Subject: Flying wing survey drone for search teams

Hello,

We are a start-up that lends aircraft to volunteers who search forests for missing people. We need an electric flying wing survey drone that photographs the ground on its own along a stored grid. The first ten should reach teams this season. After that we expect to need 60 a year.

It carries our mapping camera, looking straight down. The camera weighs 0.35 kg. Its body is 110 x 63 x 36 mm, with a 62 mm lens that stands out 22 mm, and it has a 1/4-20 tripod thread and an 8 V supply. One flight should last an hour and cover at least 50 km. Our chargers suit 14.8 V lithium packs, and our field generator can keep up with an average draw of 180 W in flight.

There are no runways. Teams already own bungee launchers, which pull with up to 200 N through a ring of 3 mm wire. For landing they may have only a clearing 40 m across, with 15 m trees all round. The aircraft must not touch down faster than 5 m/s, even if the main battery fails in the air. It should fly again the same day, with nothing more than worn parts changed by hand.

Ready to fly, it should weigh no more than 5 kg, span no more than 2.2 m and be no longer than 1 m. It travels in an ordinary car, so no packed piece may be longer than 1 m. Two people should put it together in ten minutes with one small hex key, and change the battery with no tools at all.

It works outdoors from -20 to 45 °C.

Regards,
Operations

**Design reasoning**

**1. Loads first**

I budget 4.0 kg, but the pieces as sized add up to an estimated 4.45 kg, so the loads use 4.45 kg, or 44 N.

- **Cruise:** 18 m/s for an hour covers 65 km. With 0.57 m² of wing inside the winglets, the lift coefficient is 44 / (0.5 x 1.225 x 18² x 0.57) = 0.39.
- **Launch:** 200 N at the hook.
- **Gusts:** I take 6 g.
- **Landing:** the clearing decides this, and it shapes the rest of the aircraft.

**2. Getting down between trees**

A glide landing loses. 180 W with half of it reaching the air is 90 W, or 5 N of drag at 18 m/s, so the glide is about 9:1. Clearing a 15 m tree then takes over 130 m, and the clearing has 40.

Lifting rotors lose too. At 5 kg, four 305 mm rotors need about 680 W to hover (49^1.5 / √(2 x 1.2 x 0.29) / 0.6). They would stop with the main battery, so the aircraft would need a parachute as well, and their motors, booms and controllers would have to come out of the last 0.55 kg.

A 1.6 m annular parachute with a drag coefficient of 2.2 sinks at √(2 x 44 / (1.2 x 2.2 x 2.01)) = 4.1 m/s. Opened at 18 m/s, it pulls at most 0.5 x 1.225 x 18² x 4.42 = 880 N.

Its bridle hitches to two solid 8 mm carbon bars across the body. The front bar takes the whole opening pull: 440 N x 29.5 mm / 50.3 mm³ = 258 MPa. That is the highest stress I find in the frame; a tube with a 6 mm bore would see 378 MPa. The rear bar is the same, so the two can't be mixed up. The legs are 386 mm in front and 400 mm behind, so they meet over the centre of gravity and the aircraft hangs level.

**3. Letting the parachute out**

A sprung pilot chute pushes the centre hatch up with 8 N. A beam under the hatch hooks beneath the rear ledge, and a servo's finger holds its front. If the finger held all of those 8 N, its friction would be 0.3 x 8 N x 18 mm = 0.04 N m, against the servo's 0.06 lasting and 0.18 peak. A separate 7.4 V pack feeds the autopilot and this servo if the main battery fails.

**4. Meeting the ground**

The landing brings 0.5 x 4.45 x 4.1² = 37 J. Four expanded polypropylene pads take it, and they are taped on so that they peel off by hand. The main pads lie under the crossings of the bay walls and main bulkhead, the nose pads under the battery's bearers. I estimate 26 mm of crush and a 78 g peak. The launch hook has 34 mm before it touches.

**5. Balance without a tail**

Canted winglets steady the aircraft in yaw and move the neutral point aft, to an estimated station 426 (mm from the nose). The centre of gravity is set at 384, about 11% of the mean aerodynamic chord ahead. The 1.29 kg battery lies in the nose and slides 20 mm forward or 6 mm aft, which moves the balance by 1,290 x 26 / 4,450 = 7.5 mm in all.

**6. Propeller at the back**

A nose propeller would take the battery's place and sit in the bungee's path. A fixed 305 mm propeller at the tail could stop upright, with a blade 152 mm below an axis that is 88 mm off the ground. So the blades fold aft.

- **Cruise torque:** about 144 W at the shaft at 7,000 rpm is 0.20 N m, against the motor's 0.35 N m lasting.
- **Peak current:** at 800 rpm/V, 0.55 N m takes 46 A. The controller is rated at 60 A.
- **Blade pull at 9,000 rpm:** 8 g at about 75 mm gives 530 N, or 38 MPa in double shear on the 3 mm bolt.

**7. Elevons**

At 25 m/s and full deflection I expect 383 Pa x 0.021 m² x 0.045 m x 0.25 = 0.09 N m. Each servo has a 12 mm arm on a 20 mm horn and gives 0.39 N m lasting at the hinge. An aramid strip under the top skin is the hinge and seals the gap.

**8. Wings that come off**

An 18 x 16 x 800 mm carbon tube joins the wings. At 6 g each panel lifts about 86 N, centred 300 mm out: 26 N m / 215 mm³ = 120 MPa. The landing's 78 g bends it the other way, through the wings' own mass; that stress must still be worked out before release. A carbon pin sets the incidence, and one M3 screw keeps each wing on. Each winglet has two pins and the same screw.

**9. Skins for ten aircraft now and 60 a year**

Laid-up glass skins would be lighter, but each needs hand work and a cure in its mould. I vacuum-form ASA sheet, 0.9 mm on the body and 0.7 mm on the wings, over a plywood frame that carries the loads. Over 40 °C a 682 mm panel and its frame differ by about 2 mm in length. The skins are therefore bonded with elastic polyurethane, and the frame with epoxy.

**10. Camera and wiring**

The camera lies on a cradle on four rubber dampers, with its lens 10 mm above a glass window. Bumpers stop the cradle after 4 mm. The battery's plug in the front bulkhead isolates the drive. From there, heavy leads run through the power board to the motor controller. Wing harnesses end in plugs at the roots.

Rain can come in by the intake and the hatches. Every circuit board beneath them, cased or bare, is therefore coated with acrylic lacquer, to which the mounting tape still sticks, with its contacts, aerials and air ports masked, and the plugs are packed with silicone grease. The camera can't be coated, so it wears a hood of thin plastic film, open below and taped to its sides.

**Making**

- **Formed ASA** (shells, hatches, wing skins, cuffs): each must draw off its tool, so the body and wings part at the chord plane.
- **Laser-cut plywood** (walls, ribs, bulkheads, floors): flat, with tenons, and slots 0.2 mm wider than the sheet, that locate each other.
- **Printed ASA** (winglets, ledges, sockets, skids, parachute box): each has a flat face to stand on, or supports.
- **Foam:** landing pads and elevon cores routed; webs and bearers laser-cut.
- **Metal:** propeller hub, spinner and collet turned; yoke milled; tabs, motor mount and hook laser-cut.
- **Bought:** motor, blades, servos, controller, avionics, packs, parachute, carbon tubes.

**Assembly and service**

1. Bond the skids under the lower shell, and the window well and seam strips into it.
2. Slot the frame together, slide the bridle bars and the sleeve through it, and bond it in.
3. Bond the ledges under the upper shell and close it.
4. Build each wing in its lower skin, lay the harness, then close it.
5. Tape on the landing pads. Coat the circuit boards and put the hood on the camera. Fit the motor from behind, leads first, then the latch, controller, board, parachute box, camera and avionics, and grease each plug.
6. Fit the packs and parachute, slide on the wings and winglets, and screw on the propeller.
7. Slide the battery until the aircraft balances at station 384.

Servos, motor and pads can each be changed without opening a bonded seam.

**Check against the brief**

- **Camera:** fits, on its own thread, and the board's 8 V rail gives 3 A for the 0.5 A it draws. Shading at the picture's corners is to be tested.
- **Stored grid:** the autopilot is wired to elevons, motor and shutter; flying a grid on its own is to be tested.
- **One hour, 50 km, 180 W:** the pack holds 14.8 x 16 = 237 Wh, enough for 1.3 hours at 180 W. The draw, and the capacity at -20 °C, are to be tested; if the cold leaves less than the 76% that the hour takes, the pack must start warm.
- **Mass, 5 kg:** met at an estimated 4.45 kg; to be weighed.
- **Span and length:** met, 1,985 and 890 mm against 2,200 and 1,000.
- **Packed length, 1 m:** met; the body with its blades folded is 889 mm long, and a wing panel's diagonal is 876 mm.
- **One key:** met, four M3 screws. Ten minutes is to be tested.
- **Battery without tools:** met, with a magnet-held hatch, straps and a plug.
- **Bungee:** met by calculation. The ring's 3 mm wire has 3.8 mm of room, the hook's neck sees about 22 MPa of the 205 at which its steel yields, and the two cheeks that stiffen it are glued to the floor over 2 x 67 x 3 mm, at 0.5 MPa in shear and, with the pull 24 mm below, 200 x 24 / 4,490 = 1.1 MPa in tension. Birch plywood takes over 2 MPa of either.
- **5 m/s at touchdown:** met in still air by calculation, 4.2 m/s at 45 °C. Wind adds its own speed sideways: at 5 m/s of wind the total is 6.5 m/s, so there it is missed. No canopy stops that drift: the buyer must say before release whether 5 m/s means the sink alone, and if not, flying has to stop above √(5² - 4.2²) = 2.7 m/s of wind.
- **40 m clearing:** to be tested. In a 5 m/s wind the aircraft drifts 1.2 m for each metre it sinks, so where and how high the parachute opens must first be worked out.
- **Flying again the same day:** missed as long as a propeller blade can drop open and be damaged at landing, since it can't be changed by hand. The rest is to be tested.
- **-20 to 45 °C:** to be tested.
- **First ten this season, then 60 a year:** forming tools are needed, but no steel moulds; the time to the first ten, and the hours that each of the 60 takes, are to be tested.

**Weak spots, and what each still needs**

Three things named here aren't in the model yet: the camera's film hood, the rubber ring for the blades and the centre hatch's edge ribs.

- The front bridle bar needs a proof load, and of more than 880 N: opened at 25 m/s, the parachute could pull 880 x (25 / 18)² = 1,700 N. If it breaks the aircraft falls, so it must pass that load before release.
- The intake and hatches aren't sealed against rain. The aircraft has to work outdoors, so the coated boards, the greased plugs and the camera in its hood must pass a spray test before release.
- The reserve pack can't be charged below freezing. It has to be full before it goes out in frost, as the autopilot won't arm with it flat.
- The centre hatch's thin side edges may lift by about 1 mm in flight. Each needs a shallow rib bonded along it.
- A folded lower blade may drop open under the canopy and be damaged. It's bolted on and can't be changed by hand, so flying again the same day is missed until a rubber ring keeps the blades folded. The ring's seat and its pull have to be worked out: at the landing's 78 g, an 8 g blade pulls with 0.008 x 9.81 x 78 = 6 N. The ring must be added before release, and tested to let the blades open fully, fold again when the motor stops and stay folded through a landing.
- Near 12 m/s, trim takes an estimated 12 of the elevons' 20 degrees. Only 8 are left to steer with, so the autopilot's lowest speed must be worked out before release.

design.py (build123d, millimetres) builds the pieces and their assembly, and ends with product, the parts list, where each made piece names the folder of its shop programs. Its other words: bodies: what moves as one, the first standing still; joins: how the copies of a body hold; joints: a tree, each at 0 in the pose drawn; after: joints that move first; holds_by: the pair that keeps a setting, or hand, or load; lifts_off: kept on by its weight, or free to be pulled out; stops: copies that meet at the end of a range; loops: pins that close a linkage; cables: drawn only; order: each copy with the way it comes from, and how far; show: about six seconds of the product at work; in_place: wound, tied or threaded where it sits; yearly: how many are made in a year; spec: the ratings, loads, sizes and flows of such a product; turn: leaves its place by turning; drives: what moves each axis; tools: tool points with their payload; balances: it walks, flies, swims or balances. Part 1 of 4:

FILE: design.py
"""Flying wing survey drone: a blended centre body with five hatches, two plug-in wings with elevons and winglets, and a folding pusher propeller.

Stations run aft from the nose, so y is minus the station; offsets run from the centreline; heights from the chord plane.
"""
import math
from bisect import bisect
from functools import cache

from build123d import *


# ---------------------------------------------------------------- sizes: outer form
ROOT, TIP, TAIL = 179, 861, 749  # wing seam, winglet seam, end of the tail cone
TAIL_R = 24.6  # inside the tail cone
CHORD_Z = 88  # the chord plane over the soles of the landing pads
LEADING = [(0, 1), (35, 9), (58, 27), (81, 68), (105, 127), (128, 173), (151, 201), (ROOT, 221), (215, 240.5), (260, 264.5), (TIP, 585)]  # offset, station
TRAILING = [(0, 704), (20, 696), (38, 679), (57, 661), (88, 639), (130, 622), (ROOT, 616), (256, 619), (348, 630), (415, 644), (480, 662), (560, 684.5), (TIP, 771)]
CROWN = [(0, 61), (40, 59), (71, 53), (105, 43), (140, 34), (ROOT, 28), (260, 23), (415, 18.5), (600, 15.3), (TIP, 11.3)]  # offset, greatest height
KEEL = [(0, 46), (40, 44.5), (71, 39), (105, 30), (140, 23), (ROOT, 18.5), (260, 14.5), (415, 11.3), (600, 9.2), (TIP, 6.8)]  # offset, greatest depth
SPINE = [(250, 10, 60), (350, 30, 70), (440, 37, 74), (520, 36, 73), (600, 31, 66), (640, 27.8, 59), (661, 26.4, 50), (682, 25.3, 37.5), (703, 24.7, 27.6),
         (718, TAIL_R, 24.9), (730, TAIL_R, TAIL_R), (TAIL, TAIL_R, TAIL_R), (800, TAIL_R, TAIL_R)]  # station, height and half width of the ridge that becomes the tail cone
SCOOP_FROM, SCOOP_CREST, SCOOP_TO, SCOOP_HIGH, SCOOP_HALF = 616, 644, 722, 4, 22  # hood of the cooling intake
INTAKE_W, INTAKE_FROM, INTAKE_TO = 32, 626, 638
# The sections of the body, the wing's root and the outer wing (10% thick): shares of the crown and of the keel at shares of the chord
CHORD_SHARES = (0, 0.0125, 0.05, 0.1, 0.2, 0.3, 0.4, 0.5, 0.6, 0.7, 0.8, 0.9, 1)
BODY_FOIL = (0, 0.28, 0.54, 0.73, 0.93, 1, 0.99, 0.93, 0.83, 0.68, 0.49, 0.26, 0), (0, 0.28, 0.54, 0.73, 0.93, 1, 1, 0.98, 0.93, 0.83, 0.64, 0.36, 0)
ROOT_FOIL = (0, 0.25, 0.52, 0.72, 0.94, 1, 0.95, 0.82, 0.65, 0.47, 0.31, 0.155, 0), (0, 0.3, 0.57, 0.75, 0.93, 1, 0.99, 0.92, 0.78, 0.6, 0.4, 0.2, 0)
REFLEX_FOIL = (0, 0.24, 0.49, 0.68, 0.87, 0.9, 0.8, 0.6, 0.38, 0.215, 0.13, 0.063, 0), (0, 0.31, 0.58, 0.77, 0.98, 1.1, 1.19, 1.22, 1.17, 1.02, 0.76, 0.41, 0)
REFLEX_FROM, REFLEX_TO = 190, 400  # the reflex grows between these offsets; it trims the aircraft at 18 m/s with the elevons within 2 degrees of neutral
EDGE_ROUND = 0.5  # half thickness inside the trailing edge
STUB_FROM, STUB = ROOT + 6, 110  # the body's forming tools are rounded off beyond the seams
BODY_ROWS = [1.02, 1.4, 2.3, 3.8, 6, 9.2, 14, 21, 30, 40, 52, 64, 78, 92, 106, 120, 134, 148, 161, 174, 186, 197, 207, 216, 224, 232, 241, 252, 266, 284, 305, 328, 352, 376,
             400, 424, 448, 471, 492, 508, 520, 529, 537, 545, 554, 564, 575, 586, 597, 608, 618, 628, 638, 648, 659, 670, 681, *range(692, 783, 10)]  # stations of the lofted sections
ROW_BOW = [(0, 0), (100, 0), (200, 0), (300, 0.05), (420, 0.3), (520, 0.5), (600, 0.55), (680, 0.35), (720, 0.08), (745, 0), (765, 0), (785, 0)]  # their sweep, to meet the trailing edge
WINGLET_R, WINGLET_RISE = 52, 56  # radius of the bend, and the blade's angle from the level
WINGLET = [(0, 585, 771, 1), (17, 597, 777, 0.96), (38, 616, 787, 0.88), (67, 646, 802, 0.78), (107, 690, 828, 0.67), (147, 735, 855, 0.57), (183, 778, 879, 0.48), (212, 813, 897, 0.4)]  # run, leading and trailing station, thickness against the root's
WINGLET_END, WINGLET_RAKE, WINGLET_SWEEP, WINGLET_CORNER = 207, 7, 29, 6  # the tip's rear corner: run, angles of its two sides, radius
WINGLET_SKEW = Rot(20, 0, 0)  # the winglet's own axes, in which it spans the least
# The canted winglets lift too, and put the neutral point at station 426; the aircraft is never flown without them
BALANCE_S = 384  # the centre of gravity, ready to fly: 11% of the mean chord ahead of the neutral point

# ---------------------------------------------------------------- sizes: skins and hatches
BODY_SKIN, WING_SKIN, ELEVON_SKIN = 0.9, 0.7, 0.5
WINGLET_WALL, WINGLET_BOSS, WINGLET_WEBS = 0.8, 2.5, (0.32, 0.57)
BOND = 0.1  # glue line
RIM = 0.075  # half the glue line between an upper and a lower skin
SEAM = 0.3
CUFF_T, CUFF_GAP, CUFF_REACH = 0.5, 0.2, 9  # the cuff inside a wing's leading edge, which laps both skins
LAP_H, LAP_T, LAP_LAND, LAP_GAP = 11, 1.1, 0.7, 0.15  # the strips that lap the body's shells round the nose and along the tail cone
NOSE_STRIP_END = 172, 219  # offset and station
EDGE_STRIP_T, EDGE_STRIP_W = 1, 8  # between the skins at a wing's trailing edge
HATCHES = {"nose": (0, 142, 7, 246, 18), "centre": (0, 142, 274, 426, 18), "rear": (0, 142, 453, 599, 20),
           "right": (130, 80, 274, 426, 10), "left": (-130, 80, 274, 426, 10)}  # offset, width, first and last station, corner radius
NOSE_ROUND = 83  # length of the nose hatch's oval front
HATCH_GAP = 0.8
LEDGE_W, LEDGE_LAP, LEDGE_LOWEST = 8, 7, 11  # under the hatch, under the deck; lowest height
LEDGE_ROWS = {"nose": (0, 290), "centre": (230, 480), "rear": (370, 640), "right": (230, 480), "left": (230, 480)}  # the stretch of the deck that each follows
LEDGE_DROP = BOND + BODY_SKIN
MAGNET_D, MAGNET_H, MAGNET_IN = 8, 3, 8  # hatch magnets, and how far they lie ahead of a hatch's rear edge
MAGNET_HATCHES, NOTCH_W, MAGNET_ROOM = ("nose", "rear", "right", "left"), 12, 0.4
NAIL_R, NAIL_BACK, NAIL_UNDER, NAIL_W, NAIL_WALL = 12, 3, 2, 16, 0.8  # the thumbnail notch at each opening mark: its arc, its reach into the deck and under the hatch; its cup in the ledge
FAIRLEAD_X, FAIRLEAD_R = (16, 60), 2.2  # the rounded lip of the parachute bay, over which the bridle runs
TONGUE_W, TONGUE_PAD, TONGUE_LIP, TONGUE_T, TONGUE_DIP = 14, 10, 4.5, 1.6, 2
CATCH_W, CATCH_BACK = 9, 12
INLET_X, INLET_S, INLET_W, INLET_L = 20, 100, 6, 26  # battery cooling slots in the belly

# Walls, ribs, bulkheads and floors are slotted together and bonded to the sleeve and the bridle bars, so that the frame carries wing and parachute as one piece
SHEET, THICK_SHEET, FIT = 2, 3, 0.2
TRAY_PLAY = 0.5  # round the trays, which are held by their tenons
RIB_FACE = ROOT - SHEET  # the inside of a body rib
WALL_X, WALL_FROM, WALL_TO = 80.5, 120, 612
STOP_S, FRONT_S, MAIN_S, REAR_S = 57, 260, 453, 621  # battery stop and the three bulkheads
HALVING_Z = 6  # where slotted frames meet
FLOOR_Z, TRAY_Z = -24, -11  # middles of the floors and of the side trays
TAB_L, TENON_Z, TENON_H = 16, -8, 6
BATTERY_TABS, BOARD_TABS, TRAY_TABS = (175, 235), (290, 374), (315, 390)
TRAY_FROM, TRAY_TO, FLOOR_TO = 284, 422, 386
FORMER_FROM, FORMER_HALVING, FORMER_NOTCH = 606, 54, 24.6  # station in the bay wall; offsets in the rear bulkhead and the motor bulkhead
JOINER_S, JOINER_Z, JOINER_D, JOINER_BORE, JOINER_L = 440, 2, 18, 16, 800
SLEEVE_D, SLEEVE_BORE, BODY_SLEEVE_L = 20, 18.1, 357
STOP_FLANGE_D, STOP_FLANGE, BUFFER_D, BUFFER_L = 19.6, 1.2, 17.6, 10  # the stops in the wing sleeves; their buffers of soft foam give 5 at each end to a long joiner
PLUG_S, LOCK_S, PIN_S = 469, 498, 533  # servo plug, wing lock and incidence pin at the root
PIN_D, PIN_L, PIN_OUT = 8, 76, 14
PLUG_W, PLUG_H, PLUG_L = 12, 7, 10
LOCK_T, LOCK_W, LOCK_OUT, LOCK_IN, LOCK_HOLE = 1.9, 12, 20, 18, 13  # tab: reach into the socket and the holder, screw hole from the seam
SOCKET_L, SOCKET_W, SOCKET_TOP, SOCKET_JAW, SOCKET_WAY = 19, 18, 7.2, 3.2, 6.2
SOCKET_PEGS, PEG_D = [(-6, 4.3), (6, 4.3)], 2.4  # they locate a socket in its rib: along the chord, height
# The wing's ribs, stringers and hinge web are of the same plywood; the carbon spar is bonded in every rib that it passes
RIB_T, THIN_RIB, THICK_RIB = 2, 1.5, 3
ROOT_LOCK_X = RIB_FACE + THICK_RIB  # the wing's lock sits on its rib as the winglet's does on the tip rib
SPAR_SHARE, SPAR_Z, SPAR_D, SPAR_BORE, SPAR_L = 0.17, 1.5, 10, 8, 675
WEB_SHARE, WEB_T, WEB_NOTCH = 0.25, 3, 6  # the foam shear web, and how deep the ribs are notched for it
STRINGER_T, STRINGERS, STRINGER_RIBS = 1.5, {"front": (0.39, 6), "rear": (0.56, 5.5)}, range(1, 7)  # under the upper skin: share of the chord, depth
BODY_RIB_X, ROOT_RIB_X, TIP_RIB_X = ROOT - SHEET / 2, ROOT + SEAM + RIB_T / 2, TIP - THICK_RIB / 2
RIBS = {1: (239, RIB_T, [(290, 30), (374, 38), (496, 48)]), 2: (300, THIN_RIB, [(400, 34), (515, 44)]), 3: (413, THICK_RIB, [(376, 24), (500, 40)]),
        4: (548, THIN_RIB, [(508, 24), (552, 32)]), 5: (648, THIN_RIB, [(552, 20), (591, 28)]), 6: (745, THIN_RIB, [(594, 16), (628, 24)]),
        7: (837, RIB_T, [(670, 28)])}  # offset, thickness; station and length of each window
WINGLET_PINS, WINGLET_LOCK_S, WINGLET_LOCK_Z, WINGLET_PIN_D, WINGLET_PIN_L, WINGLET_PIN_IN = (646, 694), 670, -1.5, 4, 45, 17
HOOK_T, HOOK_S, HOOK_L, HOOK_Z, HOOK_ROOT = 1.9, 272, 20, -54, 33
CHEEK_X, CHEEK_TO = (HOOK_T + THICK_SHEET) / 2 + BOND, 330
BEARER_X, BEARER_T, BEARER_TABS = 31, 10, (80, 160, 238)  # rigid foam (1.4 MPa) between the battery tray and the belly

# ---------------------------------------------------------------- sizes: landing pads
# Four faired blisters of expanded polypropylene take the landing: two of 30 g/l under the battery's bearers, two of 60 g/l where the bay walls cross the main bulkhead and the joiner.
# They push under the centre of gravity, and give 26 mm at the parachute's 4.1 m/s (37 J, 78 g at the peak) and 31 mm at 5 m/s (56 J, 108 g); the hook meets the ground after 34
SKIDS = {"main": (WALL_X, MAIN_S, 38, 42, 78), "nose": (BEARER_X, 174, 28, 32, 58)}  # offset, station and width at the widest; lengths of the round nose and of the tail
SKID_FLOOR, SKID_THIN, SKID_RIB, SKID_KEEL, SKID_CELL = 0.9, 1.2, 1.2, 2.4, 18  # least depth, rim and cross ribs, middle rib, pitch of the ribs
SKID_PEG_D, SKID_PEG_IN, PAD_SKIRT = 4, 4.5, 10  # the pegs, and how far they stand inside the rim; the upright band under a pad's dome

# ---------------------------------------------------------------- sizes: elevons
ELEVON_X, HINGE_S = 415, (590, 730)  # inner end; the hinge's station there and at the tip
ELEVON_GAP, HINGE_GAP, UNDER_GAP, ELEVON_CORNER = 0.8, 0.4, 5.5, 1.7
STRIP_T, STRIP_LAP = 0.3, 12  # aramid hinge strip
HORN_U, HORN_T, HORN_ROOT, HORN_R = 76, 2, (9, 29), 20  # along the hinge; its root's reach behind the hinge; lever
HORN_SLOT = 2.4
SERVO_V, SERVO_W, SERVO_ARM = 80, -8.4, 12  # output axis ahead of and under the hinge; arm
SERVO_L, SERVO_T, SERVO_H, SERVO_AXIS, SERVO_STAND, SERVO_LUG_T = 30, 10, 35, 7, 5, 1.6
SERVO_LUGS = [(-11, -SERVO_AXIS - 3.5), (-11, SERVO_L - SERVO_AXIS + 3.5), (-SERVO_STAND - SERVO_H - 3.5, 8)]
BAY_U, BAY_V, BAY_L, BAY_W, BAY_WALL = -24, 8, 82, 50, 1.2  # servo bay about the output
COVER_SCREWS = [(BAY_U + a * (BAY_L / 2 - 4), BAY_V + b * (BAY_W / 2 - 4)) for a in (-1, 1) for b in (-1, 1)]
FRAME_PEGS, FRAME_PEG_D = [(BAY_U + k * (BAY_L / 2 - 12), BAY_V + k * (BAY_W / 2 + 6)) for k in (-1, 1)], 4  # they locate the frame in the skin
SERVO_PLUG = BAY_U - BAY_L / 2 + 3, BAY_V + 10  # the face at which the servo is plugged to the wing's harness
BLISTER_R, BLISTER_W = 9.6, -7.2
LINK_PIN, CLEVIS_L, CLEVIS_W, CLEVIS_H, ROD_L = 2, 18, 5, 4.4, 56
CLIP_GROOVE, CLIP_D, CLIP_T, CLIP_AT, LINK_PIN_L = 1.5, 4, 0.4, CLEVIS_W + 0.15, 6.5  # DIN 6799 1.5
PILOT_D = 1.7  # for 2.2 thread-forming screws

# ---------------------------------------------------------------- sizes: propeller drive
# The motor stands on its mount with its can aft, so that its leads never pass the can; the cooling air leaves by the open end of the tail cone
MOTOR_S, MOTOR_D, MOTOR_L, MOTOR_BASE, SHAFT_D, SHAFT_L, SHOULDER_D = 704, 35, 42, 8, 5, 13, 9  # station of the mounting face; the shaft's length beyond its shoulder
MOTOR_HOLES = [(-9.5, 0), (9.5, 0), (0, -12.5), (0, 12.5)]  # the 19 and 25 pattern of 35 mm outrunners
VENT_D, VENT_R, MOUNT_R, AIR_R = 5, 12, 20.5, 21.3  # the motor's cooling holes; the mount's screws; the opening in the motor bulkhead
MOTOR_VENTS, MOUNT_HOLES = ([tuple(Vector(r, 0).rotate(Axis.Z, 45 + 90 * k))[:2] for k in range(4)] for r in (VENT_R, MOUNT_R))
FIREWALL_T, FIREWALL_R, FIREWALL_ARM, FIREWALL_BORE = 2.66, 16.5, 7.4, 8
MOTOR_Z, MOTOR_BULKHEAD_S = MOTOR_S - TAIL, MOTOR_S - FIREWALL_T - THICK_SHEET / 2
HUB_Z, HUB_T, HUB_STEP, SPINNER_D, REGISTER_D = 1, 5, 1.2, 36, 31  # the hub's gap to the tail cone; its register for the spinner
SPANNER_D, SPANNER_DEEP, SPANNER_Z = 2, 4, (HUB_T - HUB_STEP) / 2  # two holes in the hub's rim, by which a pin spanner holds it
YOKE_T, YOKE_W, PIVOT_X, PIVOT_D, BLADE_ROOT, ROOT_R, STOP_REACH = 8, 14, 23, 3, 8, 4, 5.2
YOKE_SLOT, YOKE_CORNER = BLADE_ROOT + 0.2, 1.6
YOKE_Z = HUB_Z + HUB_T + YOKE_T / 2
COLLET_D, COLLET_CONE, COLLET_L, COLLET_BORE_L, COLLET_SLIT, COLLET_SLIT_L, COLLET_THREAD, COLLET_PITCH = 8, 9.8, 25, 14.5, 0.6, 10, 13.5, 1.25
SPINNER, SPINNER_NOSE = [(17.4, 0), (10, 18), (0, 37)], 0.8  # radius and height of three points on its flank; the radius of its point
SPINNER_GAP = 0.2  # its rim stands clear of the hub, so that it bears on the yoke alone
SPINNER_Z = HUB_Z + HUB_T - HUB_STEP + SPINNER_GAP
SPINNER_NOTCH, SPINNER_NOTCH_W = HUB_STEP + YOKE_T - SPINNER_GAP, YOKE_W + 0.4
SPINNER_ROOM = [(REGISTER_D / 2, 0), (REGISTER_D / 2, 1.4), (12, SPINNER_NOTCH - 0.5)]
SPINNER_THREAD, SPINNER_BORE_L, SPINNER_LEAD, TAP_DRILL = 23.5, 25.5, 0.3, 6.8  # from its base to the ends of its M8 thread and of the hole; the thread's chamfer and core
PROP_PITCH, PROP_FRONT = 203, 15  # 12 x 8 inch; how far the leading edges stand ahead of the pivots
BLADE_NECK = [(24.5, 7.4, 6.6, 0, 0), (28, 7.6, 6.4, 12, -2.4), (33.5, 9.6, 5.6, 32, -6.6)]  # radius, chord, thickness, twist, middle from the pivot
BLADE = [(40, 14, 4.6), (48, 18, 3.8), (62, 22.5, 3), (80, 24, 2.5), (100, 22, 2), (120, 18.5, 1.6), (138, 13, 1.2), (148, 8, 0.9), (152.5, 3.5, 0.6)]  # radius, chord, thickness

BATTERY_L, BATTERY_W, BATTERY_H, BATTERY_FROM = 173, 74, 45, 78  # it may lie 20 further forward, at its stop, or 6 further aft, which sets the balance
STRAP_S, STRAP_W, STRAP_T = (115, 205), 20, 1.2
TAPE_X, TAPE_W, TAPE_L, TAPE_T = 22, 20, 45, 2  # hook and loop under the battery
RESERVE_X, RESERVE_S, RESERVE_L, RESERVE_W, RESERVE_H, RESERVE_STRAP_W = -54, 165, 45, 17, 12, 10
SOCKETS_X, SOCKETS_Z = 58, 0  # in the front bulkhead: the battery's on the right, the reserve pack's on the left
XT60_W, XT60_H, XT60_L, XT60_FLANGE, XT60_SCREWS = 16, 8.2, 16, (34, 12, 2.5), (-12.5, 12.5)
CAMERA_S, CAMERA_L, CAMERA_W, CAMERA_H, CAMERA_OFF, LENS_D, LENS_L = 502, 110, 63, 36, 5, 62, 22
DAMPER_D, DAMPER_H, DAMPER_X, DAMPER_Y = 8, 8, 40, 38
CRADLE_T, CRADLE_BACK, TRIPOD_D = 2.5, 3.5, 6.35  # 1/4-20 tripod thread
BUMPER_D, BUMPER_H, BUMPER_X = 8, 4, 29  # they stop the cradle after 4 of travel; the lens has 10 to the glass
PORT_D, GLASS_D, GLASS_T, GLASS_Z = 42, 50, 2, -46.5
WELL_D, WELL_WALL, WELL_FLANGE = 70, 1.2, 4.5  # the bezel is a well through the belly, in which the lens travels
BOARD_S, BOARD_L, BOARD_W, BOARD_T, BOARD_CORNER, BOARD_STAND = 350, 110, 64, 1.6, 3, 3
BOARD_HOLES = [(a * (BOARD_L / 2 - 4), b * (BOARD_W / 2 - 4)) for a in (-1, 1) for b in (-1, 1)]
BOARD_PLUGS = {"battery": (33, 15), "controller": (33, -15), "power": (-51.5, 7), "signals": (-51.5, -7), "left wing": (-37, -25), "camera": (-20, -25),
               "right wing": (-3, -25), "throttle": (14, -25), "latch": (-17, 25), "monitor": (-4.5, 28.5), "reserve": (8, 25)}
XT60_PITCH = 7.2
PAD_L, PAD_T = 18, 2
AVIONICS = {"autopilot": (-128, 374, 44, 84, 12), "airspeed sensor": (-146, 306, 20, 24, 4), "safety switch": (-113, 304, 20, 20, 5),
            "satellite receiver": (130, 312, 50, 50, 14), "data radio": (145, 384, 28, 53, 11), "control receiver": (111, 384, 18, 40, 9)}  # offset, station, width, length, height
AERIAL_S, AERIAL_Z, AERIAL_L, AERIAL_W, AERIAL_T = 352, 16, 100, 9, 0.8
PITOT_X, PITOT_TIP, PITOT_D, PITOT_L = -163, 174, 4, 96  # the tube stands out of the left leading edge
PITOT_SOCKET_S, PITOT_SOCKET_D = 201, 7
ESC_S, ESC_L, ESC_W, ESC_H, TIE_W, TIE_T, TIE_S = 605, 70, 32, 12, 3.6, 1, (580, 604)
MR60_S, MR60_W, MR60_H, MR60_L, MR60_PITCH = 584, 20, 8, 16, 6  # the motor's plug, on top of its controller under the rear hatch: station of the mating face, sizes of each half
POST_H, POST_STUD = 12, 8  # the standoffs that hold the board down and carry the parachute's box
CHUTE_S, BOX_L, BOX_W, BOX_CORNER, BOX_WALL, BOX_FLOOR, BOX_RIM = 356, 100, 123, 10, 0.8, 1.2, 5.5  # the box stands between the bridle's bars; its rim lies so far under the hatch
DROGUE_D, DROGUE_S, LANYARD_S = 56, 338, 318  # the pilot chute on its spring, packed; where the hatch's lanyard meets its cap
# The bridle's four legs are hitched on two bars. The front one takes the whole opening pull (880 N at the most), so it lies just under the deck, and its legs leave it clear of the box
BRIDLE_BARS, BRIDLE_X, BAR_L = [(301, 39), (414, 17)], 50, 174  # station and height of each bar; offset of the hitches
BRIDLE_TOP = 413  # the height at which the legs meet, over the centre of gravity
FRONT_LEG, REAR_LEG = (round(math.hypot(BRIDLE_X, BALANCE_S - s, BRIDLE_TOP - z)) for s, z in BRIDLE_BARS)
BOX_GAP_X, BOX_GAP_L, BOX_GAP_Z = 26, 7, 30  # the box's front corners are cut away beyond this offset, so far back and down to this height
LID_OPEN = 90  # the centre hatch swings up on its rear edge, until its lip slips out
LATCH_S, LATCH_Z, LATCH_ARM, LATCH_ARM_Z, LATCH_TURN = 271, 26, 18, 13.5, 80
LATCH_DEEP, LATCH_LUG, LATCH_SCREW_X, LATCH_SCREW_Z = 10, (12, 3), 16, -7  # the latch's bracket
MICRO_L, MICRO_W, MICRO_UP, MICRO_DOWN, MICRO_AXIS, MICRO_EARS, MICRO_EAR_T, MICRO_PITCH = 22.8, 12.2, 6.8, 15.9, 6.1, 32.3, 2.5, 27.8  # 13 g micro servo
MICRO_MID = MICRO_AXIS - MICRO_L / 2
MICRO_HOLES = [(MICRO_MID + a * MICRO_PITCH / 2, 0) for a in (-1, 1)]
LATCH_SCREWS = [(MICRO_MID + side * LATCH_SCREW_X, LATCH_Z + LATCH_SCREW_Z) for side in (-1, 1)]
KEEPER_S, KEEPER_W, KEEPER_DEEP, KEEPER_LIP = LATCH_S + LATCH_ARM + 1, 8, 3.2, 3.6
KEEPER_BEAM, KEEPER_TAPER = 12, 22  # its depth over the pack, and the length in which it tapers ahead of the box's rear wall
BOX_NOTCH_W = 28  # in the box's front wall, for the keeper
STIRRUP_AHEAD, STIRRUP_T = 5.5, 2.4
KEEPER_SLOT, KEEPER_EYE = KEEPER_W + 0.7, (KEEPER_S + 3.2, 55)  # in the ledge; for the hatch's lanyard
M3_CLEAR, TAPPING_CLEAR, INSERT_D, TEE_D, TEE_FLANGE_D, TEE_FLANGE = 3.4, 2.4, 4, 4, 8, 1.2

UP, DOWN = 1, -1
RIGHT, LEFT = 1, -1
SIDES = (RIGHT, LEFT)
BASE = (Align.CENTER, Align.CENTER, Align.MIN)
HUNG = (Align.CENTER, Align.CENTER, Align.MAX)


# ---------------------------------------------------------------- the outer form
def fair(table):
    """The natural cubic spline through (u, value) rows, straight beyond its ends."""
    u, v = zip(*table)
    n = len(u) - 1
    h = [b - a for a, b in zip(u, u[1:])]
    slope = [(b - a) / step for a, b, step in zip(v, v[1:], h)]
    pivot, rest, bend = [1.0] * n, [0.0] * n, [0.0] * (n + 1)
    for i in range(1, n):
        share = h[i - 1] / pivot[i - 1] if i > 1 else 0
        pivot[i] = 2 * (h[i - 1] + h[i]) - share * h[i - 1]
        rest[i] = 6 * (slope[i] - slope[i - 1]) - share * rest[i - 1]
    for i in range(n - 1, 0, -1):
        bend[i] = (rest[i] - h[i] * bend[i + 1]) / pivot[i]

    def at(t):
        i = min(max(bisect(u, t) - 1, 0), n - 1)
        d = min(max(t - u[i], 0), h[i])
        start = slope[i] - h[i] * (2 * bend[i] + bend[i + 1]) / 6
        jerk = (bend[i + 1] - bend[i]) / h[i]
        return v[i] + d * (start + d * (bend[i] / 2 + d * jerk / 6)) + (t - u[i] - d) * (start + d * (bend[i] + d * jerk / 2))

    return at


def both_sides(table):
    return fair([(-x, v) for x, v in table[:0:-1]] + table)


def columns(table):
    return [fair([(row[0], row[k]) for row in table]) for k in range(1, len(table[0]))]


def foil(shares):
    return fair([(math.sqrt(c), h) for c, h in zip(CHORD_SHARES, shares)])


def ease(t):
    return math.sin(math.pi / 2 * min(max(t, 0), 1)) ** 2


def spaced(a, b, count):
    return [a + (b - a) * k / count for k in range(count + 1)]


def crowded(a, b, count):
    """Steps that close up at both ends, where a section turns fastest."""
    return [a + (b - a) * ease(k / count) for k in range(count + 1)]


def crossing(inside, a, b):
    """Where inside() turns false between a and b."""
    for _ in range(40):
        a, b = ((a + b) / 2, b) if inside((a + b) / 2) else (a, (a + b) / 2)
    return a


leading, trailing, bow = both_sides(LEADING), both_sides(TRAILING), fair(ROW_BOW)
greatest = {UP: both_sides(CROWN), DOWN: both_sides(KEEL)}
body_foil, root_foil, reflex_foil = ({UP: foil(upper), DOWN: foil(lower)} for upper, lower in (BODY_FOIL, ROOT_FOIL, REFLEX_FOIL))
spine_height, spine_width = columns(SPINE)
winglet_leading, winglet_trailing, winglet_thickness = columns(WINGLET)


def height(x, s, face, stub=False):
    """How far the forming tool of the upper or lower skin stands from its parting plane."""
    front, back, shrink = leading(x), trailing(x), 1
    if stub and abs(x) > STUB_FROM:
        shrink = math.sqrt(max(1 - ((abs(x) - STUB_FROM) / STUB) ** 3, 1e-12))
        front, back = (front + back - (back - front) * shrink) / 2, (front + back + (back - front) * shrink) / 2
    wing = spine = 0
    if front < s < back:
        share, full = (s - front) / (back - front), 1 - ease(abs(x) / (ROOT + 40))
        reflex = 0 if stub else ease((abs(x) - REFLEX_FROM) / (REFLEX_TO - REFLEX_FROM))
        shape = sum(part * section[face](math.sqrt(share)) for part, section in ((full, body_foil), (1 - full - reflex, root_foil), (reflex, reflex_foil)))
        wing = shrink * (greatest[face](x) * shape + EDGE_ROUND * share * math.sqrt(math.tanh((back - s) / 2)))
    high, wide = spine_height(s), spine_width(s)
    if high > 1 and abs(x) < wide:
        oval = math.sqrt(1 - (x / wide) ** 2)
        spine = high * (0.95 * oval ** ((wide / high) ** 1.7) + 0.05 * oval)
    scoop = ease((s - SCOOP_FROM) / (SCOOP_CREST - SCOOP_FROM)) * ease((SCOOP_TO - s) / (SCOOP_TO - SCOOP_CREST)) * ease(1 - abs(x) / SCOOP_HALF)
    return (wing ** 5 + spine ** 5) ** 0.2 + SCOOP_HIGH * scoop * (face == UP)


def normal(x, s, face, stub=False):
    step = 1e-5
    across = height(x + step, s, face, stub) - height(x - step, s, face, stub)
    along = height(x, s + step, face, stub) - height(x, s - step, face, stub)
    return Vector(-across, along, face * 2 * step).normalized()


def skin_z(x, s, face, grow=0):
    """The height of the inside of a skin, or of a layer that lies further out by grow."""
    return face * (height(x, s, face) + RIM + grow / abs(normal(x, s, face).Z))


def curve(points):
    return Edge.make_spline(points, parameters=list(range(len(points))))


def strip(inner, outer):
    """The closed section of a skin between two rows of points."""
    return Wire([curve(inner), Edge.make_line(inner[-1], outer[-1]), curve(outer[::-1]), Edge.make_line(outer[0], inner[0])])


@cache
def body_row(station, face):
    """Points and normals across the body; towards the tail the row bows aft."""
    def at(x):
        return station + bow(station) * (math.hypot(x, 40) - 40)

    half, row = crossing(lambda x: height(x, at(x), face, True) > 0, 0, STUB_FROM + STUB), []
    for x in crowded(-half, half, 44):
        near = max(min(x, half - 0.002), 0.002 - half)
        out, up = normal(near, at(near), face, True), near == x
        row.append((Vector(x, -at(x), face * (RIM + height(x, at(x), face, True) * up)), Vector(out.X, out.Y, out.Z * up).normalized()))
    return row


@cache
def body_surface(face, grow):
    """The body's surface with the facet that shuts its nose, its rim in the parting plane, and its arch at the tail."""
    rows = [[p + n * grow for p, n in body_row(station, face)] for station in BODY_ROWS]
    for k, y in ((0, grow - BODY_ROWS[0]), (-1, -BODY_ROWS[-1])):
        rows[k] = [Vector(p.X, y, p.Z) for p in rows[k]]
    surface = Shell.make_loft([Wire([curve(row)]) for row in rows]).face()
    nose, one, other, tail = surface.edges().sort_by(Axis.Y, reverse=True)
    tip = Edge.make_line(nose @ 0, nose @ 1)
    return [surface, Face(Wire([nose, tip]))], [one, tip, other], tail


@cache
def body_skin(face):
    """A whole half shell, from seam to seam and from the nose to the end of the tail cone."""
    (inner, inner_rim, inner_tail), (outer, outer_rim, outer_tail) = body_surface(face, 0), body_surface(face, BODY_SKIN)
    ends = [Edge.make_line(inner_tail @ k, outer_tail @ k) for k in (0, 1)]
    skin = Solid(Shell([*inner, *outer, Face(Wire([*inner_rim, *outer_rim, *ends])), Face(Wire([inner_tail, outer_tail, *ends]))]))
    return (skin & Solid.make_box(2 * ROOT, 2 * TAIL, 200, Plane((-ROOT, -TAIL, -100)))).solid()


@cache
def deck_surface(grow, first, last):
    """The upper surface between two stations, short of the rim."""
    rows = [[p + n * grow for p, n in body_row(station, UP)[3:-3]] for station in BODY_ROWS if first <= station <= last]
    return Shell.make_loft([Wire([curve(row)]) for row in rows]).face()


def deck_layer(low, high, first, last):
    inner, outer = deck_surface(low, first, last), deck_surface(high, first, last)
    sides = [Face.make_surface_from_curves(a, b) for a, b in zip(inner.edges(), outer.edges())]
    return Solid(Shell([inner, outer, *sides]))


def wing_row(x, face, grow):
    """Points along the chord, from the leading edge to the trailing edge."""
    front, back, row = leading(x), trailing(x), []
    for s in crowded(front, back, 30):
        near = min(max(s, front + 0.002), back - 0.002)
        out, up = normal(x, near, face), near == s
        row.append(Vector(x, -s, face * (RIM + height(x, s, face) * up)) + Vector(0, out.Y, out.Z * up) * (grow / (1 - out.X ** 2)))
    return row


@cache
def wing_skin(face):
    """Both rims end square, where the forming flange is routed off."""
    def section(x):
        inner, (front, *outer, back) = wing_row(x, face, 0), wing_row(x, face, WING_SKIN)
        outer = [front + (0, 0, face * WING_SKIN), *outer, back + (0, 0, face * WING_SKIN)]
        rims = [Wire.make_polygon(points, close=False).edges() for points in ((inner[-1], back, outer[-1]), (outer[0], front, inner[0]))]
        return Wire([curve(inner), *rims[0], curve(outer[::-1]), *rims[1]])

    return Solid.make_loft([section(x) for x in spaced(ROOT + SEAM, TIP, 22)])


def patch(face, low, high, x, s, width, length):
    """A layer that follows a skin over a rectangle about (x, s); fittings take their curved faces from it."""
    rows = spaced(s - length / 2, s + length / 2, 10)
    return Solid.make_loft([strip(*([Vector(u, -v, skin_z(u, v, face, grow)) if abs(grow) < 5 else Vector(u, -v, skin_z(u, v, face) + face * grow) for v in rows] for grow in (low, high)))
                            for u in spaced(x - width / 2, x + width / 2, 8)])


def handed(part, side):
    """A right-hand piece as it is, or its mirror image."""
    return part if side == RIGHT else mirror(part, Plane.YZ)


# ---------------------------------------------------------------- hatches
def hatch_outline(name, inset=0):
    x, width, first, last, radius = HATCHES[name]
    width, first, last, radius = width - 2 * inset, first + inset, last - inset, max(radius - inset, 3)
    with BuildSketch() as outline:
        if name == "nose":
            shoulder = HATCHES[name][2] + NOSE_ROUND
            with BuildLine():
                EllipticalCenterArc((0, -shoulder), width / 2, shoulder - first, start_angle=0, arc_size=180)
                FilletPolyline((-width / 2, -shoulder), (-width / 2, -last), (width / 2, -last), (width / 2, -shoulder), radius=radius)
            make_face()
        else:
            with Locations((x, -(first + last) / 2)):
                RectangleRounded(width, last - first, radius)
    return outline.sketch


def ledge_opening(name):
    """The clear opening under a hatch, with a notch for its magnet, or a flared slot that centres its keeper."""
    x, _, _, last, _ = HATCHES[name]
    with BuildSketch() as opening:
        add(hatch_outline(name, LEDGE_W))
        if name == "centre":
            half = [(KEEPER_SLOT / 2, -LID_EDGE), (KEEPER_SLOT / 2, 4.5 - last), (NOTCH_W / 2 + 2, LEDGE_W + 1 - last)]
            Polygon(*half, *((-u, v) for u, v in half[::-1]), align=None)
        else:
            with Locations((x, -last + LEDGE_W + MAGNET_IN - MAGNET_D / 2 - MAGNET_ROOM)):
                RectangleRounded(NOTCH_W, 2 * LEDGE_W, 3)
    return opening.sketch


def intake_outline():
    with BuildSketch() as intake:
        with BuildLine():
            half = INTAKE_W / 2 + 2
            ThreePointArc((-half, 1 - INTAKE_FROM), (0, -INTAKE_FROM - 2), (half, 1 - INTAKE_FROM))
            ThreePointArc((-half, 1 - INTAKE_FROM), (0, -INTAKE_TO), (half, 1 - INTAKE_FROM))
        make_face()
        fillet(intake.vertices(), 1.8)
    return intake.sketch


def deck_opening(name):
    """Where a magnet holds the hatch, a shallow notch lets a thumbnail under its rear edge."""
    x, _, _, last, _ = HATCHES[name]
    with BuildSketch() as opening:
        add(hatch_outline(name))
        if name in MAGNET_HATCHES:
            with Locations((x, NAIL_R - NAIL_BACK - last)):
                Circle(NAIL_R)
    return opening.sketch


def upper_shell_openings():
    return [*(deck_opening(name) for name in HATCHES), intake_outline()]


def lower_shell_openings():
    with BuildSketch() as openings:
        with Locations((0, -CAMERA_S)):
            Circle(WELL_D / 2 + FIT)
        with Locations((-INLET_X, -INLET_S), (INLET_X, -INLET_S)):
            SlotOverall(INLET_L, INLET_W, rotation=90)
        with Locations((0, -HOOK_S - HOOK_L / 2)):
            SlotOverall(HOOK_L + 4, HOOK_T + 1.6, rotation=90)
        with Locations(*[(side * (ROOT_LOCK_X - LOCK_HOLE), -LOCK_S) for side in SIDES]):
            Circle(3.5)  # way to the wing lock's screw
        with Locations(*[(side * peg.X, peg.Y) for side in SIDES for name in SKIDS for peg in skid_pegs(name)]):
            Circle(SKID_PEG_D / 2 + 1.5 * FIT)
    return openings.faces()


def body_shell(face, openings):
    with BuildPart() as shell:
        add(body_skin(face))
        for opening in openings:
            extrude(opening, amount=100, dir=(0, 0, face), mode=Mode.SUBTRACT)
        with Locations(Location((PITOT_X, -PITOT_SOCKET_S - 10, 0), (90, 0, 0))):
            Cylinder(PITOT_SOCKET_D / 2 + BOND, 30, mode=Mode.SUBTRACT)
    return shell.part


def make_upper_shell():
    return body_shell(UP, upper_shell_openings())


def make_lower_shell():
    return body_shell(DOWN, lower_shell_openings())


def make_hatch(name):
    with BuildPart() as hatch:
        add(body_skin(UP))
        extrude(hatch_outline(name, HATCH_GAP), amount=100, dir=(0, 0, 1), mode=Mode.INTERSECT)
    return hatch.part


def fairlead_section(x):
    def under(s, depth):
        return Vector(x, -s, skin_z(x, s, UP, -depth))

    s, top = HATCHES["centre"][3] - LEDGE_W + 0.4, 0.3
    a, b = under(s, top), under(s, top + 2 * FAIRLEAD_R)
    return Wire([Edge.make_three_point_arc(a, under(s - FAIRLEAD_R, top + FAIRLEAD_R), b), *Wire.make_polygon([b, under(s + 8, LEDGE_DROP / 2), a], close=False).edges()])


def keeper_stirrup():
    """Passes under the keeper and closes its slot, in which the upright hatch stands to be swung shut; it lies outside the lip's sweep, so the hatch flies off freely."""
    back = LID_PIVOT[0] - STIRRUP_AHEAD
    top, seat = skin_z(0, back, UP, -LEDGE_DROP / 2), skin_z(0, back, UP) - KEEPER_DEEP - 0.3
    with BuildPart() as stirrup:
        with Locations((0, -back, top)):
            Box(NOTCH_W + 8, STIRRUP_T, top - seat + STIRRUP_T, align=(Align.CENTER, Align.MIN, Align.MAX))
        with BuildSketch(Plane.XY.offset(seat)):
            add(ledge_opening("centre"))
        extrude(amount=10, dir=(0, 0, 1), mode=Mode.SUBTRACT)
    return stirrup.part


def nail_cup(name, wall):
    """The closed cup under a thumbnail notch, or with no wall its hollow; the catch is bonded to its underside."""
    front, back = HATCH_GAP + NAIL_UNDER - MAGNET_IN, -MAGNET_IN - NAIL_BACK
    with BuildPart() as cup:
        with BuildSketch(magnet_place(name).offset(NAIL_WALL - wall - MAGNET_H - BOND / 2)):
            with Locations((0, (front + back) / 2)):
                RectangleRounded(NAIL_W + 2 * wall, front - back + 2 * wall, 2 + wall)
        extrude(amount=6)
    return cup.part


def make_ledge(name):
    """A frame bonded under the deck, on which a hatch lies flush."""
    with BuildPart() as ledge:
        add(deck_layer(-LEDGE_DROP, -BOND, *LEDGE_ROWS[name]))
        with BuildSketch(Plane.XY.offset(LEDGE_LOWEST)):
            add(hatch_outline(name, -LEDGE_LAP))
            Rectangle(2 * RIB_FACE - 1, 2 * TAIL, mode=Mode.INTERSECT)
            add(ledge_opening(name), mode=Mode.SUBTRACT)
        extrude(amount=60, dir=(0, 0, 1), mode=Mode.INTERSECT)
        if name == "centre":
            add([Solid.make_loft([fairlead_section(side * x) for x in spaced(*FAIRLEAD_X, 4)]) for side in SIDES])
            add(keeper_stirrup())
        else:
            x, _, _, last, _ = HATCHES[name]
            add(nail_cup(name, NAIL_WALL) - patch(UP, -LEDGE_DROP / 2, 20, x, last, 2 * NAIL_W, NAIL_W))
            add(nail_cup(name, 0), mode=Mode.SUBTRACT)
    return ledge.part


def under_deck(x, s, corners):
    """The plane that lies along the inside of the deck at (x, s), sunk until a flat pad with these corners clears it."""
    out = normal(x, s, UP)
    plane = Plane((x, -s, skin_z(x, s, UP)), x_dir=Vector(0, 1, 0).cross(out), z_dir=out)
    points = [plane.from_local_coords(corner) for corner in corners]
    return plane.offset(-max(0, *((p.Z - skin_z(p.X, -p.Y, UP)) * out.Z for p in points)))


def tongue_place(name):
    x, _, first, _, _ = HATCHES[name]
    edge, half = first + LEDGE_W, TONGUE_PAD / 2
    pad = under_deck(x, edge + half * normal(x, edge + half, UP).Z, [(a * TONGUE_W / 2, b * half, 0) for a in (-1, 1) for b in (-1, 1)])
    return pad.shift_origin(pad.from_local_coords((0, half, 0)))


def magnet_place(name):
    x, _, _, last, _ = HATCHES[name]
    return under_deck(x, last - MAGNET_IN, [(a * CATCH_W / 2, y, 0) for a in (-1, 1) for y in (MAGNET_D / 2, -CATCH_BACK)])


def make_tongue():
    """Bonded under a hatch's front; its lip slides under the ledge."""
    under = LEDGE_DROP + 0.3
    with BuildPart() as tongue:
        with BuildSketch(Plane.YZ):
            Polygon((-TONGUE_PAD, -BOND), (-TONGUE_PAD, -under), (-TONGUE_PAD + 3, -under - TONGUE_T), (0, -under - TONGUE_T), (TONGUE_LIP - 1, -under - TONGUE_DIP - 1),
                    (TONGUE_LIP, -under - TONGUE_DIP - 1), (TONGUE_LIP, -under - TONGUE_DIP), (0, -under), (-1.5, -under), (-1.5, -BOND), align=None)
        extrude(amount=TONGUE_W / 2, both=True)
    return tongue.part


def make_nose_tongue():
    """The same, with its pad crowned to the nose hatch's curve."""
    plain, place = make_tongue(), tongue_place("nose")
    with BuildPart() as tongue:
        add(plain)
        extrude(plain.faces().sort_by(Axis.Z)[-1], amount=3)
        add(place.to_local_coords(patch(UP, -BOND, 20, 0, TONGUE_PAD / 2 - place.origin.Y, 2 * TONGUE_W, 2 * TONGUE_PAD)), mode=Mode.SUBTRACT)
    return tongue.part


def make_catch():
    """Bonded under the ledge's cup; it holds a magnet just below the one on the hatch."""
    top = -MAGNET_H - BOND
    with BuildPart() as catch:
        with BuildSketch(Plane.XY.offset(top)):
            Circle(MAGNET_D / 2 + 1.5)
            Polygon((-5, 0), (-CATCH_W / 2, -7), (-CATCH_W / 2, -CATCH_BACK), (CATCH_W / 2, -CATCH_BACK), (CATCH_W / 2, -7), (5, 0), align=None)
        extrude(amount=-MAGNET_H - 1)
        with Locations((0, 0, top)):
            Hole(MAGNET_D / 2 + BOND, MAGNET_H)
    return catch.part


# ---------------------------------------------------------------- what backs the seams between the upper and lower skins
def lap_section(point, way):
    """Across the body's seam at a point (offset, station), with the way that leads inward; both edges end in a land."""
    def inside(z, depth):
        p = point + way * (depth + crossing(lambda d: height(*tuple(point + way * d)[:2], UP if z > 0 else DOWN) <= max(abs(z) - RIM, 0), -1, 12))
        return Vector(p.X, -p.Y, z)

    outer, behind = ([inside(z, depth) for z in spaced(-LAP_H / 2, LAP_H / 2, 6)] for depth in (LAP_GAP, LAP_GAP + LAP_T))
    inner = [Vector(p.X, p.Y, p.Z * (1 - 2 * LAP_LAND / LAP_H)) for p in behind]
    rims = [Wire.make_polygon(points, close=False).edges() for points in ((outer[-1], behind[-1], inner[-1]), (inner[0], behind[0], outer[0]))]
    return Wire([curve(outer), *rims[0], curve(inner[::-1]), *rims[1]])


def make_nose_strip(side):
    """Bonded into the lower shell; the upper shell closes over it."""
    with BuildPart() as lap:
        add(Solid.make_loft([lap_section(Vector(x, leading(x)), Vector(leading(x - 0.1) - leading(x + 0.1), 0.2).normalized()) for x in spaced(2 * BOND, RIB_FACE - 1.5, 28)]))
        Box(2 * NOSE_STRIP_END[0], 2 * NOSE_STRIP_END[1], 2 * LAP_H, mode=Mode.INTERSECT)
        if side == LEFT:
            with Locations(Location((-PITOT_X, -PITOT_SOCKET_S - 10, 0), (90, 0, 0))):
                Cylinder((PITOT_SOCKET_D + 2 * FIT) / 2, 40, mode=Mode.SUBTRACT)
    return handed(lap.part, side)

def make_tail_strip():
    with BuildPart() as lap:
        add(Solid.make_loft([lap_section(Vector(spine_width(s), s), Vector(-1, 0)) for s in spaced(MOTOR_S + 1, TAIL - 0.5, 8)]))
    return lap.part


EDGE_WAY = Vector(TIP - ROOT, leading(ROOT) - leading(TIP)).normalized()
EDGE = Plane((ROOT, -leading(ROOT), 0), x_dir=EDGE_WAY, z_dir=Vector(0, 0, 1).cross(EDGE_WAY))  # x runs out along the wing's leading edge, z forward
CUFF_FROM, CUFF_TO = 8, math.floor((TIP - THICK_RIB - ROOT - FIT) / EDGE_WAY.X)


def nose_row(x, grow, reach):
    """Points round the inside of a wing's nose, from the lower skin to the upper, in the leading edge's coordinates."""
    def point(t):
        face, s = UP if t > 0 else DOWN, leading(x) + reach * t ** 2 / EDGE_WAY.X
        out = normal(x, max(s, leading(x) + 0.002), face)
        return Vector(x, -s, face * (RIM + height(x, s, face)) * (t != 0)) + Vector(0, out.Y, out.Z * (t != 0)) * (grow / (1 - out.X ** 2))

    return [EDGE.to_local_coords(point(k / 8)) for k in range(-8, 9)]


def make_cuff(side):
    """Bonded into the lower skin; the upper skin closes over it."""
    with BuildPart() as cuff:
        add(Solid.make_loft([strip(*(nose_row(x, -CUFF_GAP - depth, CUFF_REACH + 2) for depth in (CUFF_T, 0))) for x in spaced(ROOT - 10, TIP + 10, 14)]))
        with Locations((CUFF_FROM, 0, -CUFF_REACH)):
            Box(CUFF_TO - CUFF_FROM, 40, 2 * CUFF_REACH, align=(Align.MIN, Align.CENTER, Align.MIN), mode=Mode.INTERSECT)
    return handed(cuff.part, side)


def seam_station(x, thickness):
    """How far aft a plate in the chord plane may reach between the skins."""
    return crossing(lambda s: min(height(x, s, face) for face in (UP, DOWN)) + RIM > thickness / 2 + BOND / 2, trailing(x) - 40, TAIL)


def make_edge_strip():
    outer = [(x, -seam_station(x, EDGE_STRIP_T)) for x in spaced(ROOT + SEAM + RIB_T + BOND, ELEVON_X - ELEVON_GAP, 10)]
    inner = [(x, EDGE_STRIP_W - trailing(x)) for x, _ in outer]
    with BuildPart() as edge_strip:
        with BuildSketch():
            with BuildLine():
                Spline(outer)
                Line(outer[-1], inner[-1])
                Spline(inner)
                Line(inner[0], outer[0])
            make_face()
        extrude(amount=EDGE_STRIP_T / 2, both=True)
    return edge_strip.part


def make_tail_former():
    """Lies in the chord plane ahead of the body's trailing edge, and ties the motor bulkhead to the rear bulkhead and the bay wall."""
    front, back, shoulder = MOTOR_BULKHEAD_S - THICK_SHEET / 2 - BOND, MOTOR_BULKHEAD_S + THICK_SHEET / 2, AIR_R
    first = crossing(lambda x: height(x, back, DOWN) > SHEET / 2 + BOND, TAIL_R, 40)
    seam = [(first, -back), *((x, -seam_station(x, SHEET + BOND)) for x in (30, 33, 37, 42, 48, 56, 66, 78, 92, 108, 128, 150, RIB_FACE - BOND))]
    with BuildPart() as former:
        with BuildSketch():
            with BuildLine():
                Spline(seam)
                Polyline(seam[-1], (seam[-1][0], 16 - FORMER_FROM), (WALL_X + 20, -FORMER_FROM), (WALL_X - 14, -FORMER_FROM), (42, 6 - REAR_S), (shoulder, 12 - front), (shoulder, -front),
                         (FORMER_NOTCH + BOND, -front), (FORMER_NOTCH + BOND, -back), seam[0])
            make_face()
            with Locations((0, -REAR_S)):
                Rectangle(2 * FORMER_HALVING, SHEET + FIT, mode=Mode.SUBTRACT)
            for x, s, d in ((41, 659, 12), (50, 638, 18), (72, 622, 20), (96, 616, 12)):
                round_holes([(x, -s)], d)
        extrude(amount=SHEET / 2, both=True)
    return former.part


# ---------------------------------------------------------------- frames: each lies in its own XY plane, x along it and y up
def room(start, way, u, thickness, face):
    """How far a plate that stands along a line may reach toward a skin."""
    places = [(start[0] + way[0] * u + way[1] * t, start[1] + way[1] * u - way[0] * t) for t in (-thickness / 2, thickness / 2)]
    return face * min(face * skin_z(x, s, face, -BOND) for x, s in places)


def between_skins(start, way, first, last, thickness, relief=None):
    """The outline of a plate between the two skins. relief: (from, to, depth) of a step in its top, for a ledge or the hinge strip."""
    def edge(face, drop=0):
        return [(u, room(start, way, u, thickness, face) - drop) for u in crowded(first, last, 24)]

    top, bottom = edge(UP), edge(DOWN)
    with BuildSketch() as outline:
        with BuildLine():
            Spline(top)
            Line(top[-1], bottom[-1])
            Spline(bottom)
            Line(bottom[0], top[0])
        make_face()
        if relief:
            a, b, depth = relief
            step = [(u, room(start, way, u, thickness, UP) - depth / abs(normal(start[0] + way[0] * u, start[1] + way[1] * u, UP).Z)) for u in spaced(a, b, 12)]
            with BuildLine():
                Spline(step)
                Polyline(step[-1], (b, 100), (a, 100), step[0])
            make_face(mode=Mode.SUBTRACT)
    return outline.sketch


def windows(start, way, places, rim=5):
    """Lightening holes and cable ways, as high as the plate allows. places: (middle, length) or (middle, length, lowest, highest)."""
    with BuildSketch() as holes:
        for middle, length, *limits in places:
            ends = (middle - length / 2 + 3, middle + length / 2 - 3)
            low = max(room(start, way, u, SHEET, DOWN) for u in ends) + rim
            high = min(room(start, way, u, SHEET, UP) for u in ends) - rim
            low, high = limits or (round(low), round(high))
            with Locations((middle, (low + high) / 2)):
                RectangleRounded(length, high - low, min(length, high - low, 20) * 0.45)
    return holes.sketch


def halving(at, width, face, level=HALVING_Z):
    """A slot from the top or the bottom edge, for the frame that crosses."""
    with Locations(*[(u, level + face * 50) for u in at]):
        Rectangle(width + FIT, 100, mode=Mode.SUBTRACT)


def mortises(at, level):
    with Locations(*[(u, level) for u in at]):
        Rectangle(TAB_L + FIT, SHEET + FIT, mode=Mode.SUBTRACT)


def round_holes(at, d):
    with Locations(*at):
        Circle(d / 2, mode=Mode.SUBTRACT)


def rib_ends(x, thickness):
    """A rib stops where the leading and trailing edges get too thin for it."""
    middle = (leading(x) + trailing(x)) / 2
    return [round(crossing(lambda s: height(x + t, s, DOWN) > least, middle, end)) for t, least, end in ((thickness / 2, 3.5, leading(x) - 5), (-thickness / 2, 2, trailing(x) + 5))]


def edge_slots(at):
    """For the tail formers: each runs from its place on the chord plane away from the plate's middle."""
    for u in at:
        with Locations((u + math.copysign(10, u), 0)):
            Rectangle(20, SHEET + FIT, mode=Mode.SUBTRACT)


def make_bay_wall():
    line = (WALL_X, 0), (0, 1)
    with BuildPart() as wall:
        with BuildSketch():
            add(between_skins(*line, WALL_FROM, WALL_TO, SHEET))
            add(windows(*line, [(156, 56, -17, 31), (221, 60, -17, 41), (283, 30, -16, 26), (354, 80, -4, 34), (346, 34, -29, -11), (412, 22, -14, 5), (501, 42), (556, 52)], 6), mode=Mode.SUBTRACT)
            halving((FRONT_S, MAIN_S), SHEET, UP)
            mortises(BATTERY_TABS + BOARD_TABS, FLOOR_Z)
            mortises(TRAY_TABS, TRAY_Z)
            round_holes([(JOINER_S, JOINER_Z)], SLEEVE_D + FIT)
            round_holes(BRIDLE_BARS, PIN_D + FIT)
            edge_slots([FORMER_FROM - BOND])
        extrude(amount=SHEET / 2, both=True)
    return wall.part


def bulkhead_outline(station, holes, relief=None):
    """From rib to rib, slotted over the bay walls, with a tenon into each rib."""
    line, half = ((0, station), (1, 0)), RIB_FACE - BOND
    with BuildSketch() as outline:
        add(between_skins(*line, -half, half, SHEET, relief))
        add(windows(*line, [(side * x, *rest) for x, *rest in holes for side in (SIDES if x else [1])]), mode=Mode.SUBTRACT)
        with Locations(*[(side * half, TENON_Z) for side in SIDES]):
            Rectangle(2 * SHEET, TENON_H)
        halving((-WALL_X, WALL_X), SHEET, DOWN)
    return outline.sketch


def make_front_bulkhead():
    with BuildPart() as bulkhead:
        with BuildSketch():
            add(bulkhead_outline(FRONT_S, [(0, 78, -18, 12), (0, 46, 33, 54), (52, 44, 12, 46), (36, 52, -38, -28), (120, 64)]))
            round_holes([(-PITOT_X, 0), (PITOT_X, 0)], PITOT_SOCKET_D + FIT)
            halving([0], HOOK_T, DOWN, FLOOR_Z - 10)
            round_holes(LATCH_SCREWS, TAPPING_CLEAR)
            round_holes([(SOCKETS_X + u, SOCKETS_Z) for u in XT60_SCREWS], TEE_D + BOND)
            for place, (width, high) in (((MICRO_MID, LATCH_Z - LATCH_LUG[1] / 2), LATCH_LUG), ((SOCKETS_X, SOCKETS_Z), (XT60_W, XT60_H)), ((-SOCKETS_X, SOCKETS_Z), (PLUG_W, PLUG_H))):
                with Locations(place):
                    Rectangle(width + FIT, high + FIT, mode=Mode.SUBTRACT)
        extrude(amount=SHEET / 2, both=True)
    return bulkhead.part


def make_main_bulkhead():
    reach = HATCHES["rear"][1] / 2 + LEDGE_LAP
    with BuildPart() as bulkhead:
        with BuildSketch():
            add(bulkhead_outline(MAIN_S, [(44, 56, -21, -9), (37, 66, -3, 28), (122, 60, -16, 14)], (-reach, reach, LEDGE_DROP)))
            mortises([0], FLOOR_Z)
        extrude(amount=SHEET / 2, both=True)
    return bulkhead.part


def make_rear_bulkhead():
    with BuildPart() as bulkhead:
        with BuildSketch():
            add(between_skins((0, REAR_S), (1, 0), -62, 62, SHEET))
            Circle(AIR_R, mode=Mode.SUBTRACT)
            RectangleRounded(ESC_W + 1, -FLOOR_Z - SHEET / 2 + BOND, 1.5, align=(Align.CENTER, Align.MAX), mode=Mode.SUBTRACT)  # the motor controller lies through here
            mortises([0], FLOOR_Z)
            edge_slots((-FORMER_HALVING + BOND, FORMER_HALVING - BOND))
        extrude(amount=SHEET / 2, both=True)
    return bulkhead.part


def make_motor_bulkhead():
    """A ring with four lugs for the motor's mount; it keeps the motor's heat from the shells."""
    half = spine_width(MOTOR_S)
    with BuildSketch() as opening:
        Circle(AIR_R)
        round_holes(MOUNT_HOLES, TEE_FLANGE_D + 0.4)
    with BuildPart() as bulkhead:
        with BuildSketch():
            add(between_skins((0, MOTOR_BULKHEAD_S), (1, 0), -half, half, THICK_SHEET))
            add(opening.sketch, mode=Mode.SUBTRACT)
            round_holes(MOUNT_HOLES, TEE_D + BOND)
            edge_slots((-FORMER_NOTCH, FORMER_NOTCH))
        extrude(amount=THICK_SHEET / 2, both=True)
    return bulkhead.part


def make_battery_stop():
    line = (0, STOP_S), (1, 0)
    with BuildPart() as stop:
        with BuildSketch():
            add(between_skins(*line, -56, 56, SHEET))
            halving([0], 120, UP, 10)
            add(windows(*line, [(-20, 28, -14, 3), (20, 28, -14, 3)]), mode=Mode.SUBTRACT)
            mortises([0], FLOOR_Z)
        extrude(amount=SHEET / 2, both=True)
    return stop.part


def tenons(at, x):
    with Locations(*[(x, -s) for s in at]):
        Rectangle(2 * SHEET, TAB_L)


def cut_outs(*places):
    """Lightening holes in a floor: (offset, station, width, length)."""
    for x, s, width, length in places:
        with Locations((x, -s)):
            RectangleRounded(width, length, min(width, length, 18) * 0.45, mode=Mode.SUBTRACT)


def make_battery_tray():
    half, front, back = WALL_X - SHEET / 2 - TRAY_PLAY, STOP_S + SHEET / 2 + TRAY_PLAY, FRONT_S - SHEET / 2 - TRAY_PLAY
    with BuildPart() as tray:
        with BuildSketch():
            Polygon((-half, -back), (half, -back), (half, -150), (40, -front), (-40, -front), (-half, -150), align=None)
            for side in SIDES:
                tenons(BATTERY_TABS, side * half)
            with Locations((0, -front)):
                Rectangle(TAB_L, 2 * SHEET)
            with Locations(*[(side * (BATTERY_W / 2 + STRAP_T), -s) for side in SIDES for s in STRAP_S]):
                RectangleRounded(2 * STRAP_T + FIT, STRAP_W + 2, 0.6, mode=Mode.SUBTRACT)
            with Locations(*[(RESERVE_X + side * (RESERVE_W / 2 + STRAP_T), -RESERVE_S) for side in SIDES]):
                RectangleRounded(2 * STRAP_T + FIT, RESERVE_STRAP_W + 2, 0.6, mode=Mode.SUBTRACT)
            with Locations(*[(side * BEARER_X, -s) for side in SIDES for s in BEARER_TABS]):
                Rectangle(BEARER_T + FIT, TAB_L + FIT, mode=Mode.SUBTRACT)
            cut_outs((0, 78, 44, 24), (0, 115, 20, 38), (0, 160, 44, 40), (0, 205, 20, 38), (0, 241, 44, 22), (58, 170, 26, 42), *((side * 58, 223, 26, 52) for side in SIDES))
        extrude(amount=SHEET / 2, both=True)
    return tray.part
